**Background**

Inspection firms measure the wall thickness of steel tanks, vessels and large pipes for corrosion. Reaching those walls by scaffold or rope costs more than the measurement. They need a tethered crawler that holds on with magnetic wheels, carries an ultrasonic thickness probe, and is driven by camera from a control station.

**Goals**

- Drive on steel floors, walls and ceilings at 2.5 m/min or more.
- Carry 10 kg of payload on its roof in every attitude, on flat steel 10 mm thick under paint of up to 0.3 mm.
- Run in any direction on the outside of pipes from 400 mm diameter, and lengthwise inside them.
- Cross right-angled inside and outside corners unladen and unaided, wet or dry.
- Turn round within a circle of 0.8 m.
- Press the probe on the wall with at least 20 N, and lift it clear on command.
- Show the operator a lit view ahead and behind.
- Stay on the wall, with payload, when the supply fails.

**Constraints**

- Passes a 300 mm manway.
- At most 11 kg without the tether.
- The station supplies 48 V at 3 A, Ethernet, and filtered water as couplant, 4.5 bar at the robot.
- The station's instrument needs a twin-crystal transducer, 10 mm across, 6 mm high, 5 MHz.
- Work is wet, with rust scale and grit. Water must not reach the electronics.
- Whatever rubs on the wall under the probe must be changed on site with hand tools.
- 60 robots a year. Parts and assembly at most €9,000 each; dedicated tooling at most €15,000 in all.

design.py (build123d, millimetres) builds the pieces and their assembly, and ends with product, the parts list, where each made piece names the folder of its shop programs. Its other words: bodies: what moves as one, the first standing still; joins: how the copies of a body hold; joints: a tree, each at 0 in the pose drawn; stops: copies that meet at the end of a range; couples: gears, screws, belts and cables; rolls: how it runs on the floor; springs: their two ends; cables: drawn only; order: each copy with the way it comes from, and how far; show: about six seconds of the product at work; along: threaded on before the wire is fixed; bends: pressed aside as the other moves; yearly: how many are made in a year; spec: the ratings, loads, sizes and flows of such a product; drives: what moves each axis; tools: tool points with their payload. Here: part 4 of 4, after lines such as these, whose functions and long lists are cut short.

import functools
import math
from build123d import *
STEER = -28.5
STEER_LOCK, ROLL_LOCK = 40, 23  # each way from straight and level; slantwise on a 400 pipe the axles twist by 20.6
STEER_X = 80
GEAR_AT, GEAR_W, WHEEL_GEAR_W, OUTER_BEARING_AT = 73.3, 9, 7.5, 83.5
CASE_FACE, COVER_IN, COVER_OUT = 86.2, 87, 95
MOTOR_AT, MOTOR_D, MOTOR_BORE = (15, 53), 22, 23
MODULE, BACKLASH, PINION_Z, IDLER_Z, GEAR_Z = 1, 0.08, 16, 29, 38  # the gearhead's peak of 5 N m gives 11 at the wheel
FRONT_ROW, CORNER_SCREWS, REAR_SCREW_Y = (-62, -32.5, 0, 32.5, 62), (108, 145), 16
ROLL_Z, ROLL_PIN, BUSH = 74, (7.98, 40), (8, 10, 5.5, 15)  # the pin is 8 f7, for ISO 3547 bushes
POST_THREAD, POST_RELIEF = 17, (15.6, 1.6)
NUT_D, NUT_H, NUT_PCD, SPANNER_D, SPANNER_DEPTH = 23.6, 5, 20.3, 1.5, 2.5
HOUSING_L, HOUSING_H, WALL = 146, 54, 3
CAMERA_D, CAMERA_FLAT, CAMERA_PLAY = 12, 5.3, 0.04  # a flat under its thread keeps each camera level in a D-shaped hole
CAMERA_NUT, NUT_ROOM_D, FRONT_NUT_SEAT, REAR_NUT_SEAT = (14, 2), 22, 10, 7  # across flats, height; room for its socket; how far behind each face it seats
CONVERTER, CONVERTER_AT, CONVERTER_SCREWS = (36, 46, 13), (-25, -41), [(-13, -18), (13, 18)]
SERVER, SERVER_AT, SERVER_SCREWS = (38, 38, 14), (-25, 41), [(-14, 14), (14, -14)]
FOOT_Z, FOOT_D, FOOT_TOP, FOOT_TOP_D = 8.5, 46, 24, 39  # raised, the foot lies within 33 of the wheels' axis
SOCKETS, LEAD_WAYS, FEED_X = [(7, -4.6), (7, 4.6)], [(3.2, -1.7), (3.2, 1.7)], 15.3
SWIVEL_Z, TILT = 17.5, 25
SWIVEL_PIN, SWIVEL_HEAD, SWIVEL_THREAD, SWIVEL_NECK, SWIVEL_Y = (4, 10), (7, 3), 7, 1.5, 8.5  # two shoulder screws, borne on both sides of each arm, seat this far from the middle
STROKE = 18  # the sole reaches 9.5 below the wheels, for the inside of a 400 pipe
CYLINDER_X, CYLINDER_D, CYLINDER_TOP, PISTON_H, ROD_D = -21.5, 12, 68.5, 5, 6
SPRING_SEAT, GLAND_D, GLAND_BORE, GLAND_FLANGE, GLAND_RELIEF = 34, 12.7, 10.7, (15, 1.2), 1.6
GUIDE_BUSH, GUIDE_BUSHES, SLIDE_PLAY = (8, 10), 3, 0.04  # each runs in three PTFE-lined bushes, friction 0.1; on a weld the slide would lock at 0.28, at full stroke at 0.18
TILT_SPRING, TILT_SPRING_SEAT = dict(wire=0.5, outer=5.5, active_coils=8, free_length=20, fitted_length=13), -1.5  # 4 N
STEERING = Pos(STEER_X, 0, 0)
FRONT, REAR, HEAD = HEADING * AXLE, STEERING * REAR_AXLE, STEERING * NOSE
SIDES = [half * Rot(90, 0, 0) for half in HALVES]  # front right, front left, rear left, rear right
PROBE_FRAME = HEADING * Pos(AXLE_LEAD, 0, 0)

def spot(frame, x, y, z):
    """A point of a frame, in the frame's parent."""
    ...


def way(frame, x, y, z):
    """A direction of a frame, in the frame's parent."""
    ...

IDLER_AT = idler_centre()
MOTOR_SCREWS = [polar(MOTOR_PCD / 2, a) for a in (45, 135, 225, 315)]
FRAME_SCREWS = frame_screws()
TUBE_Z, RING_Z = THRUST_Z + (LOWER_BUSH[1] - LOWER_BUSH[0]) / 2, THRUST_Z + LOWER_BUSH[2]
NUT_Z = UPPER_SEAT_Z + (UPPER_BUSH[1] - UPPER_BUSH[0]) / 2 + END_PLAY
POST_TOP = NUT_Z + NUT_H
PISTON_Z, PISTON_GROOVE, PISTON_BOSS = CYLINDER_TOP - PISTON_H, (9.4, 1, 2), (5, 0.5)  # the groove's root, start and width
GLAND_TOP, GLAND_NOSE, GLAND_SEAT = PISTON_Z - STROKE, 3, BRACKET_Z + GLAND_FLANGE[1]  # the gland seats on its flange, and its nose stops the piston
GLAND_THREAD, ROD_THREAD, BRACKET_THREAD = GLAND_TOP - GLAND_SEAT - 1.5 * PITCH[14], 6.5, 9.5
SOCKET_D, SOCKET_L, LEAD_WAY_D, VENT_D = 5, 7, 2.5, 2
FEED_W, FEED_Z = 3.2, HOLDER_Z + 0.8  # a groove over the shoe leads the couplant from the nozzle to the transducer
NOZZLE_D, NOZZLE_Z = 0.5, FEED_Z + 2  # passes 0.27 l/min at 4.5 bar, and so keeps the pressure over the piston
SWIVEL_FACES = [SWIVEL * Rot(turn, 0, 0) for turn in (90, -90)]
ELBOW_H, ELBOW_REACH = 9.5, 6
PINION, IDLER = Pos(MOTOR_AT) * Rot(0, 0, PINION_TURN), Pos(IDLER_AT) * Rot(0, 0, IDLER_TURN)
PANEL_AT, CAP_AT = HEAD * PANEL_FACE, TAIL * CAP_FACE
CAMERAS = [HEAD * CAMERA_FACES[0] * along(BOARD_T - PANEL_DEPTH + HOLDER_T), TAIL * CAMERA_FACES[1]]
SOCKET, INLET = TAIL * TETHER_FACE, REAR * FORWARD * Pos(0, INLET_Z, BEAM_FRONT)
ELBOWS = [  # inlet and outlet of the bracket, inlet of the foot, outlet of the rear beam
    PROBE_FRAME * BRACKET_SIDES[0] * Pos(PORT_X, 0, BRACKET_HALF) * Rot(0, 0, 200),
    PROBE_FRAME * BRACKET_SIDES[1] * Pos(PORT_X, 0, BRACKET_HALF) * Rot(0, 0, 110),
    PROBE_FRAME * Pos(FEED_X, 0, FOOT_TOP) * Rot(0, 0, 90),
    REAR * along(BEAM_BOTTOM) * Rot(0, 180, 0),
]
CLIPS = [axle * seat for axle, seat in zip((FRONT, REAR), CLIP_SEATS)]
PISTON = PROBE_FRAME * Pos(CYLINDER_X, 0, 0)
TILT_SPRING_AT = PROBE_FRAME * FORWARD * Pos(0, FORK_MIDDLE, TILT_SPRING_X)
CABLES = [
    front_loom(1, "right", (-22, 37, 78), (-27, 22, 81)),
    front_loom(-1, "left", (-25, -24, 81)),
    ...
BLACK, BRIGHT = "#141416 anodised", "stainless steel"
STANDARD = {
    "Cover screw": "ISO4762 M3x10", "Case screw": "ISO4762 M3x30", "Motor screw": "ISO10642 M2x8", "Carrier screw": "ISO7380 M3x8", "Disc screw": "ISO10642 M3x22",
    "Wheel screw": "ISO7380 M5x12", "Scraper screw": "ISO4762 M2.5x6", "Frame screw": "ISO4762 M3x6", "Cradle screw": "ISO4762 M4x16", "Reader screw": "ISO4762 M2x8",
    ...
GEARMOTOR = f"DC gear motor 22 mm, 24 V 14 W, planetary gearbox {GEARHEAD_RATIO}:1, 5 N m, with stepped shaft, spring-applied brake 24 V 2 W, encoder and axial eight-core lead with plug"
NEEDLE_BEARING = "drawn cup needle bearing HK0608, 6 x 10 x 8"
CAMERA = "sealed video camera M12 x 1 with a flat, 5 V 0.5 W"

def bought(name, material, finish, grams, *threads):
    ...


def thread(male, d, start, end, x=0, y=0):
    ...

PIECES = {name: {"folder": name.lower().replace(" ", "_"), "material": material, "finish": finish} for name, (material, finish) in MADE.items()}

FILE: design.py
PIECES |= {name: {"bought": size, "finish": BRIGHT} for name, size in STANDARD.items()}
PIECES |= {
    "Gearhead": bought(GEARMOTOR, "steel", "steel", 105, *(thread(False, 2, 0, -5, *p) for p in MOTOR_SCREWS)),
    "Motor": bought(GEARMOTOR, "steel", "black paint", 96),
    "Motor shaft": bought(GEARMOTOR, "hardened steel", "steel", 8.5),
    "Motor key": bought("parallel key DIN6885 A 2 x 2 x 16, steel C45", "steel C45", "steel", 0.5),
    "Gear key": bought("parallel key DIN6885 A 4 x 4 x 10, steel C45", "steel C45", "steel", 1.1),
    "Wheel key": bought("parallel key DIN6885 A 4 x 4 x 20, stainless", "stainless steel 316", BRIGHT, 2.4),
    "Idler pin": bought("hardened and ground pin 6 h6 x 24, steel, 60 HRC", "hardened steel", "steel", 5.3),
    "Roll pin": bought("hardened and ground shaft 8 f7 x 40, stainless", "stainless steel 420", BRIGHT, 15.7),
    "Idler shim": bought("shim ring 6 x 12 x 0.5, steel, DIN 988", "hardened steel", "steel", 0.3),
    "Needle cup": bought(NEEDLE_BEARING, "case-hardened sheet steel", "steel", 1.16),
    "Needles": bought(NEEDLE_BEARING, "bearing steel 100Cr6", "steel", 0.95),
    "Guide pin": bought("hardened and ground shaft 6 f6 x 45, stainless", "stainless steel 420", BRIGHT, 10),
    "Guide bush": bought("wrapped composite bush 6 x 8 x 10, bronze-backed", "PTFE-lined bronze", "bronze", 1.8),
    "Swivel pin": bought("shoulder screw 4 x 10, M3, stainless", "stainless steel 303", BRIGHT, 2.1, thread(True, 3, -SWIVEL_NECK, -SWIVEL_THREAD)),
    "Lower steering bush": bought("flanged composite bush 20 x 23 x 11.5, flange 30", "PTFE-lined bronze", "bronze", 12.5),
    "Upper steering bush": bought("flanged composite bush 18 x 20 x 12, flange 26", "PTFE-lined bronze", "bronze", 7.5),
    "Steering O-ring": {"bought": "ORING 20x1.8", "material": "rubber FKM"},
    "Shaft seal": bought("rotary shaft seal 15 x 25 x 5, type A, FKM", "rubber FKM", "brown rubber", 3),
    "Carrier O-ring": {"bought": "ORING 39x1.5", "material": "rubber FKM"},
    "Piston O-ring": {"bought": "ORING 9x1.5", "material": "rubber FKM"},
    "Camera O-ring": {"bought": "ORING 12x1", "material": "rubber FKM"},
    "Socket O-ring": {"bought": "ORING 21x1.5", "material": "rubber FKM"},
    "Ring magnet": bought("ring magnet 51 x 33 x 8, magnetised along, neodymium N50M", "neodymium", "nickel", 71),
    "Rear ring magnet": bought("ring magnet 68 x 33 x 8, magnetised along, neodymium N50M", "neodymium", "nickel", 167),
    "Case washer": bought("small washer ISO7092 M3, 6 x 0.5", "stainless steel 304", BRIGHT, 0.1),
    "Wheel washer": bought("heavy washer DIN7349 M5, 15 x 2", "stainless steel 304", BRIGHT, 2.4),
    "Cable seal": bought("slit ribbed grommet for a bore of 8 x 18 and one cable, 2.5", "rubber CR", "black rubber", 1.2),
    "Motor seal": bought("slit ribbed grommet for a bore of 11.5 x 4 and one cable, 3", "rubber CR", "black rubber", 0.6),
    "Post seal": bought("slit ribbed grommet for a bore of 13 x 9 and four cables, 2.5 and 3", "rubber CR", "black rubber", 1.4),
    "Outlet sleeve": bought("slit oval grommet sleeve 15 x 7.2 x 7", "rubber CR", "black rubber", 0.3),
    "Slip ring": bought("guide strip 4 x 1.55, ISO 10766, PTFE, cut to butt round 28", "PTFE", "grey plastic", 1.2) | {"flexible": True},
    "Cuff tie": bought("cable tie 2.5 x 160, nylon, black", "PA6", "black plastic", 0.4) | {"flexible": True},
    "Link spacer": bought("spacer sleeve 3.2 x 5 x 7, stainless", "stainless steel 303", BRIGHT, 0.6),
    "Stop sleeve": bought("spacer sleeve 3.2 x 5 x 20, stainless", "stainless steel 303", BRIGHT, 1.8),
    "Hose clip": bought("nylon P-clip 3 mm, 10 wide, M4, black", "PA6", "black plastic", 0.5),
    "Roll bush": bought("flanged composite bush 8 x 10 x 5.5, flange 15", "PTFE-lined bronze", "bronze", 1.9),
    "Blanking plug": bought("slotted blanking plug M16 x 1.5, nickel-plated brass", "brass", "#c8b890 metal", 18, thread(True, 16, 0, -6)),
    "Code ring": bought("magnetic pole ring 23.6 x 25.8 x 3.4 for an absolute encoder", "ferrite", "black plastic", 1.4),
    "Angle reader": bought("read head of an absolute magnetic encoder, 3.3 V 20 mA", "PBT", "black plastic", 1),
    "Camera": bought(CAMERA, "aluminium", "#18181a paint", 9, thread(True, 12, 0, -14)),
    "Camera nut": bought("thin panel nut M12x1, hexagon 14, 2 thick, brass", "brass", "nickel", 1.1, thread(False, CAMERA_D, 0, CAMERA_NUT[1])),
    "Camera lens": bought(CAMERA, "glass", "#101820 glass", 0.3),
    "Rear lamp": bought("sealed LED lamp M10 x 1, white, 24 V 0.5 W", "aluminium", "chrome", 4, thread(True, 10, 0, -12)),
    "Tether socket": bought("sealed hybrid panel socket with square flange 28: 48 V 6 A, Ethernet, two coaxial contacts, keyed for an elbow plug", "stainless steel 316", BRIGHT, 34),
    "Couplant inlet": bought("straight push-in fitting M8 x 1 with sealing ring, for 4 mm tube", "brass", "nickel", 6, thread(True, 8, 0, -7)),
    "Elbow": bought("swivel push-in elbow M3 for 3 mm tube", "brass", "nickel", 2.2, thread(True, 3, 0, -3)),
    "Coax plug": bought("right-angle miniature coaxial plug in its socket M5", "brass", "nickel", 3.5, thread(True, SOCKET_D, 0, 1.5 - SOCKET_L)),
    "Thickness probe": bought("twin-crystal ultrasonic transducer 5 MHz, 10 x 6", "epoxy resin", "grey plastic", 2),
    "Converter": bought("potted DC-DC converter 48 V to 24 V 6.3 A, 150 W", "aluminium", "black paint", 60, *(thread(False, 3, 0, 6, *p) for p in CONVERTER_SCREWS)),
    "Video server": bought("two-channel video and serial server with Ethernet, 5 V 3 W", "aluminium", "aluminium", 35, *(thread(False, 3, 0, 6, *p) for p in SERVER_SCREWS)),
    "Gap pad": bought("self-adhesive thermal gap pad 104 x 12 x 4.5", "silicone", "light blue rubber", 15),
}
PIECES["Steering yoke"]["threads"] = [thread(True, POST_THREAD, NUT_Z, POST_TOP)]
PIECES["Steering nut"]["threads"] = [thread(False, POST_THREAD, 0, NUT_H)]
PIECES["Probe bracket"]["threads"] = [thread(False, 14, GLAND_SEAT, GLAND_SEAT + GLAND_THREAD, CYLINDER_X)]
PIECES["Probe gland"]["threads"] = [thread(True, 14, GLAND_SEAT + GLAND_RELIEF, GLAND_TOP - GLAND_NOSE)]

# ---- Bodies and joints ----
CORNERS = ["front right", "front left", "rear left", "rear right"]
EACH_SIDE = {"Cover screw": 4, "Case screw": 3, "Case washer": 3, "Motor screw": 4, "Idler shim": 2, "Carrier screw": 2, "Disc screw": 4, "Pole disc": 2, "Tread": 2}
EACH_AXLE = {"Pole disc": ("Front pole disc", "Rear pole disc"), "Tread": (None, "Tread"), "Ring magnet": ("Ring magnet", "Rear ring magnet"), "Middle ring": ("Middle ring", "Rear middle ring")}
DRIVE_FIXED = ["Gear case", "Gear cover", "Cover gasket", "Cover screw", "Case screw", "Case washer", "Case dowel", "Gearhead", "Motor", "Motor screw", "Idler pin", "Idler shim"]
DRIVE_FIXED += ["Needles"]
DRIVE_FIXED += ["Case bearing outer ring", "Pinion bearing outer ring", "Wheel bearing outer ring", "Bearing carrier", "Shaft seal", "Carrier O-ring", "Carrier screw"]
WHEEL_PIECES = ["Wheel shaft", "Gear key", "Wheel gear", "Case bearing inner ring", "Wheel bearing inner ring", "Wheel key", "Wheel hub", "Pole disc", "Tread"]
WHEEL_PIECES += ["Ring magnet", "Middle ring", "Dirt shield", "Disc screw", "Wheel washer", "Wheel screw"]


def copies(name, count, first=1):
    return [f"{name}-{n}" for n in range(first, first + count)]


def of(side, *names):
    """The copies of these pieces in one of the four wheel drives."""
    found = []
    for name in names:
        each = EACH_SIDE.get(name, 1)
        if name not in EACH_AXLE:
            found += copies(name, each, side * each + 1)
        elif own := EACH_AXLE[name][side // 2]:
            found += copies(own, each, side % 2 * each + 1)
    return found


FRAME_FIXINGS = [*copies("Frame screw", len(FRONT_ROW)), *copies("Rear frame screw", len(FRAME_SCREWS) - len(FRONT_ROW))]
BODIES = {
    "frame": ["Rear beam-1"],
    "yoke": ["Steering yoke-1", "Outlet sleeve-1", "Post seal-1", "Roll pin-1", "Steering nut-1", "Code ring-1", "Slip ring-1", "Cuff tie-1"],
    "front axle": ["Front beam-1", *of(0, *DRIVE_FIXED), *of(1, *DRIVE_FIXED), *copies("Scraper", 2), *copies("Scraper screw", 4), "Blanking plug-1", "Clamp frame-1", "Clamp bow-1", *FRAME_FIXINGS, "Bellows-1"],
    "probe": ["Probe fork-1", *copies("Guide pin", 2), "Probe piston-1", "Piston O-ring-1", "Rod screw-1", "Tilt spring-1"],
    "foot": ["Probe holder-1", *copies("Swivel pin", 2), "Thickness probe-1", "Wear shoe-1", *copies("Shoe screw", 3), *copies("Coax plug", 2), "Elbow-3"],
}
BODIES["front axle"] += ["Roll cradle-1", *copies("Cradle screw", 4), *copies("Roll bush", 2), *copies("Cable seal", 2), *copies("Motor seal", 2), "Hose clip-1", "Clip screw-1"]
BODIES["front axle"] += ["Probe bracket-1", *copies("Bracket screw", 2), *copies("Bracket dowel", 2), *copies("Guide bush", 2 * GUIDE_BUSHES), "Level pin-1", "Probe gland-1", "Probe spring-1", *copies("Elbow", 2)]
BODIES["front axle"] += [*copies("Probe link", 2), *copies("Link spacer", 2), "Stop sleeve-1", *copies("Link screw", 2), *copies("Link nut", 2)]
JOINTS = [
    # Steering has no motor: the front wheels turn it by their difference in speed
    {"name": "steer", "type": "hinge", "on": "frame", "moves": "yoke", "at": [STEER_X, 0, RING_Z], "axis": [0, 0, 1], "range": [-STEER_LOCK - STEER, STEER_LOCK - STEER]},
    {"name": "roll axle", "type": "hinge", "on": "yoke", "moves": "front axle", "at": spot(FRONT, 5, 0, ROLL_Z), "axis": way(FRONT, 1, 0, 0), "range": [-ROLL_LOCK, ROLL_LOCK], "lifted": True, "holds_by": "load"},
    {"name": "probe", "type": "slide", "on": "front axle", "moves": "probe", "at": spot(PISTON, 0, 0, GLAND_TOP), "axis": [0, 0, -1], "range": [0, STROKE], "lifted": True},
    {"name": "tilt foot", "type": "hinge", "on": "probe", "moves": "foot", "at": spot(PROBE_FRAME, 0, 0, SWIVEL_Z), "axis": way(PROBE_FRAME, 0, 1, 0), "range": [-TILT, TILT],
     "after": {"probe": 12}, "lifted": True, "holds_by": "load"},
]
JOINS = [
    ["Roll pin-1", "Steering yoke-1", "press"], ["Code ring-1", "Steering nut-1", "glue"], ["Level pin-1", "Probe bracket-1", "press"], ["Gap pad-1", "Tray-1", "glue"],
    ["Outlet sleeve-1", "Steering yoke-1", "press"], ["Post seal-1", "Steering yoke-1", "press"],
    # Bedded in silicone, which seals them and can be peeled out; the window's bed also runs under the camera holder
    ["Thickness probe-1", "Probe holder-1", "glue"], ["Light board-1", "Bezel-1", "glue"], ["Light window-1", "Light board-1", "glue"],
    *[[copy, holder, "press"] for name, holder in (("Bridge dowel", "Rear beam-1"), ("Bracket dowel", "Front beam-1"), ("Guide pin", "Probe fork-1")) for copy in copies(name, 2)],
    *[[copy, "Front beam-1", "press"] for name in ("Cable seal", "Motor seal") for copy in copies(name, 2)],
    # Bushes, like the shaft seals, are sold oversize and drawn at their nominal size; the standoffs clinch into the tray
    ["Lower steering bush-1", "Bridge-1", "press"], ["Upper steering bush-1", "Bridge-1", "press"],
    *[[copy, holder, "press"] for name, count, holder in (("Roll bush", 2, "Roll cradle-1"), ("Guide bush", 2 * GUIDE_BUSHES, "Probe bracket-1"), ("Standoff", 6, "Tray-1")) for copy in copies(name, count)],
    *[[f"Tread-{n}", f"Rear pole disc-{n}", "overmould"] for n in range(1, 5)],
]
PRESSED = [("Case bearing inner ring", "Wheel shaft"), ("Wheel bearing inner ring", "Wheel shaft"), ("Pinion bearing inner ring", "Pinion")]
PRESSED += [("Shaft seal", "Bearing carrier"), ("Idler pin", "Gear case"), ("Needle cup", "Idler"), ("Dirt shield", "Wheel hub")]
# An inside corner is climbed with the probe raised and the couplant off: the bare front rims need a friction of about 0.4 there, which dry steel gives and wet steel does not
COUPLES, DRIVES = [], []
WHEEL_SPEED, TRIP = 84, 100
for side, corner in enumerate(CORNERS):
    frame, axle, left = SIDES[side], ("front axle", "frame")[side // 2], way((FRONT, STEERING)[side // 2], 0, 1, 0)
    wheel, idler_name, pinion_name = (f"{corner} {part}" for part in ("wheel", "idler", "pinion"))
    BODIES |= {wheel: of(side, *WHEEL_PIECES), idler_name: of(side, "Idler", "Needle cup"), pinion_name: of(side, "Pinion", "Pinion bearing inner ring", "Motor key", "Motor shaft")}
    for name, centre in ((wheel, (0, 0)), (idler_name, IDLER_AT), (pinion_name, MOTOR_AT)):
        JOINTS.append({"name": name, "type": "hinge", "on": axle, "moves": name, "at": spot(frame, *centre, GEAR_AT), "axis": left})
    JOINS += [[*of(side, *pair), "press"] for pair in PRESSED] + [[*of(side, "Case dowel"), ("Front beam-1", "Rear beam-1")[side // 2], "press"]]
    COUPLES.append({"follows": idler_name, "drive": wheel, "ratio": -GEAR_Z / IDLER_Z, "between": of(side, "Idler", "Wheel gear")})
    COUPLES.append({"follows": pinion_name, "drive": idler_name, "ratio": -IDLER_Z / PINION_Z, "between": of(side, "Pinion", "Idler")})
    DRIVES.append({"joint": wheel, "by": of(side, "Gearhead", "Motor shaft"), "rated": 6, "peak": 11, "speed": WHEEL_SPEED, "brake": True})
# Barrel and piston, worked by the control station's couplant valve. 4.5 bar give 51 N, less spring and seal: 35 N raised, 27 N at full stroke
DRIVES.append({"joint": "probe", "by": ["Probe bracket-1", "Probe piston-1"], "rated": 22, "peak": 32, "speed": 20})


# ---- Order of assembly ----
def put(pieces, towards=None, travel=40):
    step = {"put": [pieces] if isinstance(pieces, str) else pieces}
    return step | {"from": towards, "travel": travel} if towards else step


def group(name, *steps):
    return {"group": name, "steps": list(steps)}


def back(direction):
    return tuple(-v for v in direction)


def drive_steps(side):
    """One wheel drive, built on the bench; its cover goes on when it is bolted to its beam. Each bearing is pressed onto its shaft by the inner ring, and then slides into its seat."""
    frame, corner = SIDES[side], CORNERS[side]
    out, keyed, pinion_keyed = way(frame, 0, 0, 1), way(frame, 1, 0, 0), way(frame * PINION, 1, 0, 0)
    fit = lambda towards, *names, travel=40: put(of(side, *names), towards, travel)
    discs, treads = of(side, "Pole disc"), of(side, "Tread")
    coated = [group(f"{corner} disc {n}", put(disc), {"put": [tread], "in_place": "poured"}) for n, (disc, tread) in enumerate(zip(discs, treads), 1)]
    discs = [f"@{g['group']}" for g in coated] or discs
    return [
        *coated,
        group(f"{corner} magnet wheel", fit(None, "Wheel hub"), put(discs[0], back(out)), fit(out, "Ring magnet"), fit(out, "Middle ring"), put(discs[1], out), fit(back(out), "Disc screw"), fit(out, "Dirt shield")),
        group(f"{corner} gearmotor", fit(None, "Gearhead", "Motor", "Motor shaft"), fit(pinion_keyed, "Motor key")),
        group(f"{corner} output", fit(None, "Wheel shaft"), fit(keyed, "Gear key"), fit(out, "Wheel gear"),
              fit(out, "Case bearing inner ring", "Case bearing outer ring"), fit(back(out), "Wheel bearing inner ring", "Wheel bearing outer ring", travel=45)),
        group(f"{corner} carrier", fit(None, "Bearing carrier"), fit(back(out), "Shaft seal"), fit(out, "Carrier O-ring")),
        group(f"{corner} input", fit(None, "Pinion"), fit(out, "Pinion bearing inner ring", "Pinion bearing outer ring")),
        group(f"{corner} idler gear", fit(None, "Idler"), fit(out, "Needle cup", "Needles")),
        group(f"{corner} drive", fit(None, "Gear case"), fit(out, "Idler pin"),
              put(f"@{corner} output", back(out)), put(f"@{corner} carrier", back(out), 50), fit(back(out), "Carrier screw"), put(f"@{corner} gearmotor", back(out)), fit(out, "Motor screw"),
              put(of(side, "Idler shim")[0], out), put(f"@{corner} idler gear", out), put(of(side, "Idler shim")[1], out), put(f"@{corner} input", out),
              fit(keyed, "Wheel key", travel=10), put(f"@{corner} magnet wheel", back(out)), fit(back(out), "Wheel washer"), fit(back(out), "Wheel screw")),
    ]


def axle_steps(axle, sides):
    below, n = way(axle, 0, 0, -1), sides[0] // 2
    steps = [put(copies("Scraper", 2, 2 * n + 1), below), put(copies("Scraper screw", 4, 4 * n + 1), below), *(put(f"{name}-{n + 1}", way(CLIPS[n], 0, 0, 1)) for name in ("Hose clip", "Clip screw"))]
    for side in sides:
        out = way(SIDES[side], 0, 0, 1)
        steps += [put(of(side, "Case dowel"), out), put(f"@{CORNERS[side]} drive", out, 110)]
        steps += [put(of(side, name), out) for name in ("Case washer", "Case screw", "Cover gasket", "Gear cover", "Cover screw")]
    return steps


TOP, BELOW, RIGHT = (0, 0, 1), (0, 0, -1), way(FRONT, 0, -1, 0)
DECK_UP, AHEAD, ROOF_UP, NOSE_ON, PANEL_ON, CAP_ON = (way(frame, *v) for frame, v in ((FRONT, TOP), (FRONT, (1, 0, 0)), (HEAD, TOP), (HEAD, (1, 0, 0)), (PANEL_AT, TOP), (CAP_AT, TOP)))
# Every screw, the gland and all nuts go in with medium threadlocker, which also seals the six screws in the roof.
# Lamps, elbows and probe sockets go in with thread sealant.
# Each motor's lead runs ahead of it, plug first, along the bore and up its way, as its drive slides in; the slit seals follow the cables.
# The front leads pass the bare yoke, where their plugs have 6.7 of height; its slit sleeve and the cradle go on after them.
# With its cover off, a pinion draws off by hand and bares the gearmotor's screws.
# The tray slides in from the rear, over the rear looms, which lie flat between the channels; it never passes over the steering post.
# The faces between gear cases, beams, bridge and housing are closed with flange sealant, and gears and O-rings are greased.
ORDER = [
    *[step for side in range(4) for step in drive_steps(side)],
    group("ram", put("Probe piston-1"), put("Piston O-ring-1", TOP), put("Probe spring-1", BELOW), put("Probe gland-1", BELOW)),
    group("fork", put("Probe fork-1"), put(copies("Guide pin", 2), TOP)),
    group("foot", put("Probe holder-1"), put("Thickness probe-1", BELOW), put("Wear shoe-1", BELOW), put(copies("Shoe screw", 3), BELOW), put("Elbow-3", TOP), put(copies("Coax plug", 2), TOP)),
    group("probe unit", put("Probe bracket-1"), *(put(copies("Guide bush", 2, 2 * n + 1), BELOW) for n in range(GUIDE_BUSHES)), put("Level pin-1", BELOW),
          *(put(f"Elbow-{n + 1}", way(ELBOWS[n], *TOP)) for n in range(2)), put("@ram", BELOW), put("@fork", BELOW, 50), put("Rod screw-1", BELOW),
          put("Tilt spring-1", way(TILT_SPRING_AT, *TOP)), {"put": ["@foot"], "path": [tuple(Vector(way(TILT_SPRING_AT, *TOP)) * 3.5), (0, 0, -40)]},
          *(put(f"Swivel pin-{n}", way(PROBE_FRAME * face, *TOP), 25) for n, face in enumerate(SWIVEL_FACES, 1)),
          *(put(copy, back(RIGHT)) for copy in ("Link spacer-2", "Probe link-2")), *(put(copy, RIGHT) for copy in ("Link spacer-1", "Stop sleeve-1", "Probe link-1")),
          put(copies("Link screw", 2), RIGHT), put(copies("Link nut", 2), back(RIGHT))),
    group("front axle", put("Front beam-1"), put("Blanking plug-1", AHEAD), put(copies("Bracket dowel", 2), back(DECK_UP)), put("@probe unit", back(DECK_UP)), put(copies("Bracket screw", 2), DECK_UP),
          *axle_steps(FRONT, (0, 1)), put([*copies("Cable seal", 2), *copies("Motor seal", 2)], DECK_UP)),
    group("yoke", put("Steering yoke-1"), put("Outlet sleeve-1", back(AHEAD), 15)),
    group("roll joint", put("Roll cradle-1"), put("Roll bush-1", AHEAD, 8), put("Roll bush-2", back(AHEAD), 8), put("@yoke", DECK_UP), put("Roll pin-1", AHEAD, 45)),
    group("boot", put("Bellows-1"), put("Clamp frame-1", DECK_UP, 60), put("Clamp bow-1", back(AHEAD))),
    group("front unit", put("@front axle"), put("@roll joint", DECK_UP), put(copies("Cradle screw", 4), DECK_UP), put("@boot", TOP, 60), put(FRAME_FIXINGS, DECK_UP)),
    group("bridge", put("Bridge-1"), put("Steering O-ring-1", BELOW), put("Lower steering bush-1", BELOW), put("Upper steering bush-1", TOP), {"put": ["Slip ring-1"], "in_place": "wound"}),
    group("electronics", put("Tray-1"), put(copies("Standoff", 6), back(ROOF_UP)), put("Gap pad-1", ROOF_UP), put("Main board-1", ROOF_UP), put(copies("Board screw", 6), ROOF_UP),
          put(["Converter-1", "Video server-1"], ROOF_UP), put(copies("Module screw", 4), back(ROOF_UP))),
    *[group(f"camera {n}", put([f"Camera-{n}", f"Camera lens-{n}"]), put(f"Camera O-ring-{n}", back(way(place, *TOP)))) for n, place in enumerate(CAMERAS, 1)],
    group("socket", put("Tether socket-1"), put("Socket O-ring-1", back(CAP_ON))),
    group("head", put("Bezel-1"), put("Light board-1", PANEL_ON), put("Light window-1", PANEL_ON), put("Camera holder-1", PANEL_ON), put("@camera 1", PANEL_ON), put("Camera nut-1", back(PANEL_ON))),
    group("tail", put("Rear cap-1"), put("@camera 2", CAP_ON), put("Camera nut-2", back(CAP_ON)), put(copies("Rear lamp", 2), CAP_ON), put("@socket", CAP_ON), put(copies("Socket screw", 4), CAP_ON)),
    put("Rear beam-1"), put("Couplant inlet-1", way(INLET, *TOP)), put("Elbow-4", way(ELBOWS[3], *TOP)), put(copies("Bridge dowel", 2), TOP), *axle_steps(REAR, (2, 3)), put("@bridge", TOP), put(copies("Bridge screw", 4), TOP),
    put("@front unit", BELOW, 45), {"put": ["Cuff tie-1"], "in_place": "tied"}, put("Steering nut-1", TOP), put("Post seal-1", TOP), put("Code ring-1", TOP), put("Angle reader-1", TOP), put(copies("Reader screw", 2), TOP),
    put("Housing-1", ROOF_UP), {"put": copies("Housing screw", 4), "path": [tuple(Vector(ROOF_UP) * 14), tuple(Vector(NOSE_ON) * HOUSING_L)]},
    put([*copies("Payload screw", 4), *copies("Roof screw", 2)], ROOF_UP), put("@electronics", back(NOSE_ON), HOUSING_L + 5),
    put("End gasket-1", NOSE_ON), put("@head", NOSE_ON), put(copies("Bezel screw", 4), NOSE_ON), put("End gasket-2", back(NOSE_ON)), {"put": ["@tail"], "path": [tuple(Vector(NOSE_ON) * -12), tuple(Vector(ROOF_UP) * 70)]}, put(copies("Cap screw", 4), back(NOSE_ON)),
]

product = {
    "name": "Magnetic-wheel inspection crawler",
    "yearly": 60,
    "pieces": PIECES,
    "bodies": BODIES,
    "joins": JOINS,
    "joints": JOINTS,
    "stops": [
        *[{"joint": "steer", "at": lock - STEER, "between": ["Steering yoke-1", "Bridge-1"]} for lock in (-STEER_LOCK, STEER_LOCK)],
        *[{"joint": "roll axle", "at": lock, "between": ["Front beam-1", "Steering yoke-1"]} for lock in (-ROLL_LOCK, ROLL_LOCK)],
        *[{"joint": "tilt foot", "at": tilt, "between": ["Probe holder-1", "Probe fork-1"]} for tilt in (-TILT, TILT)],
        {"joint": "probe", "at": 0, "between": ["Probe bracket-1", "Probe piston-1"]},
        {"joint": "probe", "at": STROKE, "between": ["Probe gland-1", "Probe piston-1"]},
    ],
    "couples": COUPLES,
    "drives": DRIVES,
    "tools": [{"on": "Housing-1", "at": spot(HEAD, -HOUSING_L / 2, 0, HOUSING_H), "payload_kg": 10}],
    "springs": [
        {"copy": "Probe spring-1", "from": ["front axle", spot(PISTON, 0, 0, SPRING_SEAT)], "to": ["probe", spot(PISTON, 0, 0, PISTON_Z)]},
        {"copy": "Tilt spring-1", "from": ["probe", spot(TILT_SPRING_AT, 0, 0, 0)], "to": ["foot", spot(TILT_SPRING_AT, 0, 0, TILT_SPRING["fitted_length"])]},
    ],
    "bends": [["Bellows-1", other] for other in ("Bridge-1", "Steering yoke-1", "Lower steering bush-1", "Upper steering bush-1", "Slip ring-1", "Cuff tie-1", "Housing-1", "Bezel-1", "End gasket-1")],
    "rolls": {"along": [1, 0, 0], "wheels": [[f"{corner} wheel", *of(side, "Tread" if side >= 2 else "Pole disc")] for side, corner in enumerate(CORNERS)]},
    # Rails: 48 V 3 A from the control station, which has its fuse and stop button, through the tether socket to the converter;
    #   24 V 6.3 A from the converter to the main board (6.3 A fuse); 5 V 3 A from the board's step-down converter; 3.3 V 0.8 A from its regulator.
    # Tether: it ends in an elbow plug that stands 32 off the cap at most, with the cable upward, so that it stays inside the rear wheels' rim in a corner.
    # Wheel motors: 24 V, 1.1 A peak, one DRV8871 (3.6 A) each; its eight-core loom also carries the encoder (5 V, A, B) and the brake.
    # Brakes: spring-applied, 24 V 80 mA each, held off by one switch of the main board. The stop button, a blown fuse or a lost link lets them close;
    #   each gives 11 N m at its wheel, where robot and payload on a wall ask 1.7. There are no fans.
    # Steering angle: read head, 3.3 V, four-core lead to the controller. Attitude: inertial sensor on the main board.
    # Lights: light board (24 V 0.16 A) and two rear lamps (24 V 20 mA each), each set on a switch of the main board, by a two-core lead and by pairs of wires.
    # Cameras: 5 V and video by one lead each from the video server, which takes 5 V and the serial link from the main board and Ethernet from the tether.
    # Thickness probe: two coaxial leads straight to the tether socket.
    # Couplant, 4.5 bar at the robot, never enters the housing: rear beam, hose, bracket, hose, foot. At the control station a 3/2 valve behind a filter of 0.1
    #   feeds it, which lowers the probe, or vents the hose, and the spring lifts the probe.
    "cables": CABLES,
    "order": ORDER,
    "show": [
        {"light": True, "seconds": 0.3},
        {"move": {"steer": -STEER}, "seconds": 0.7},
        {"move": {"roll": TRIP}, "seconds": 2, "steady": True},
        {"move": {"probe": 5}, "seconds": 0.3},
        {"move": {"tilt foot": 10}, "seconds": 0.2},
        {"move": {"tilt foot": 0, "probe": FOOT_Z}, "seconds": 0.4},
        {"move": {"probe": 0}, "seconds": 0.4},
        {"move": {"roll axle": 6}, "seconds": 0.4},
        {"move": {"roll axle": 0}, "seconds": 0.4},
        {"move": {"steer": 15 - STEER, "roll": TRIP + 30}, "seconds": 0.8},
        {"move": {"steer": 0, "roll": TRIP + 70}, "seconds": 1},
    ],
    "spec": {
        "grams": 9800, "volts": 48, "watts": 140, "size": [None, 2 * COVER_OUT, None],
        "flows": [
            {"of": "water", "bar": 4.5, "in": spot(INLET, 0, 0, 6), "out": spot(ELBOWS[3], ELBOW_REACH - 1, 0, ELBOW_H)},
            {"of": "water", "bar": 4.5, "in": spot(ELBOWS[0], ELBOW_REACH - 1, 0, ELBOW_H), "out": spot(ELBOWS[1], ELBOW_REACH - 1, 0, ELBOW_H)},
            {"of": "water", "bar": 4.5, "in": spot(ELBOWS[2], ELBOW_REACH - 1, 0, ELBOW_H), "out": spot(PROBE_FRAME, FEED_X, 0, FEED_Z + 0.5), "bore": NOZZLE_D},
        ],
    },
}
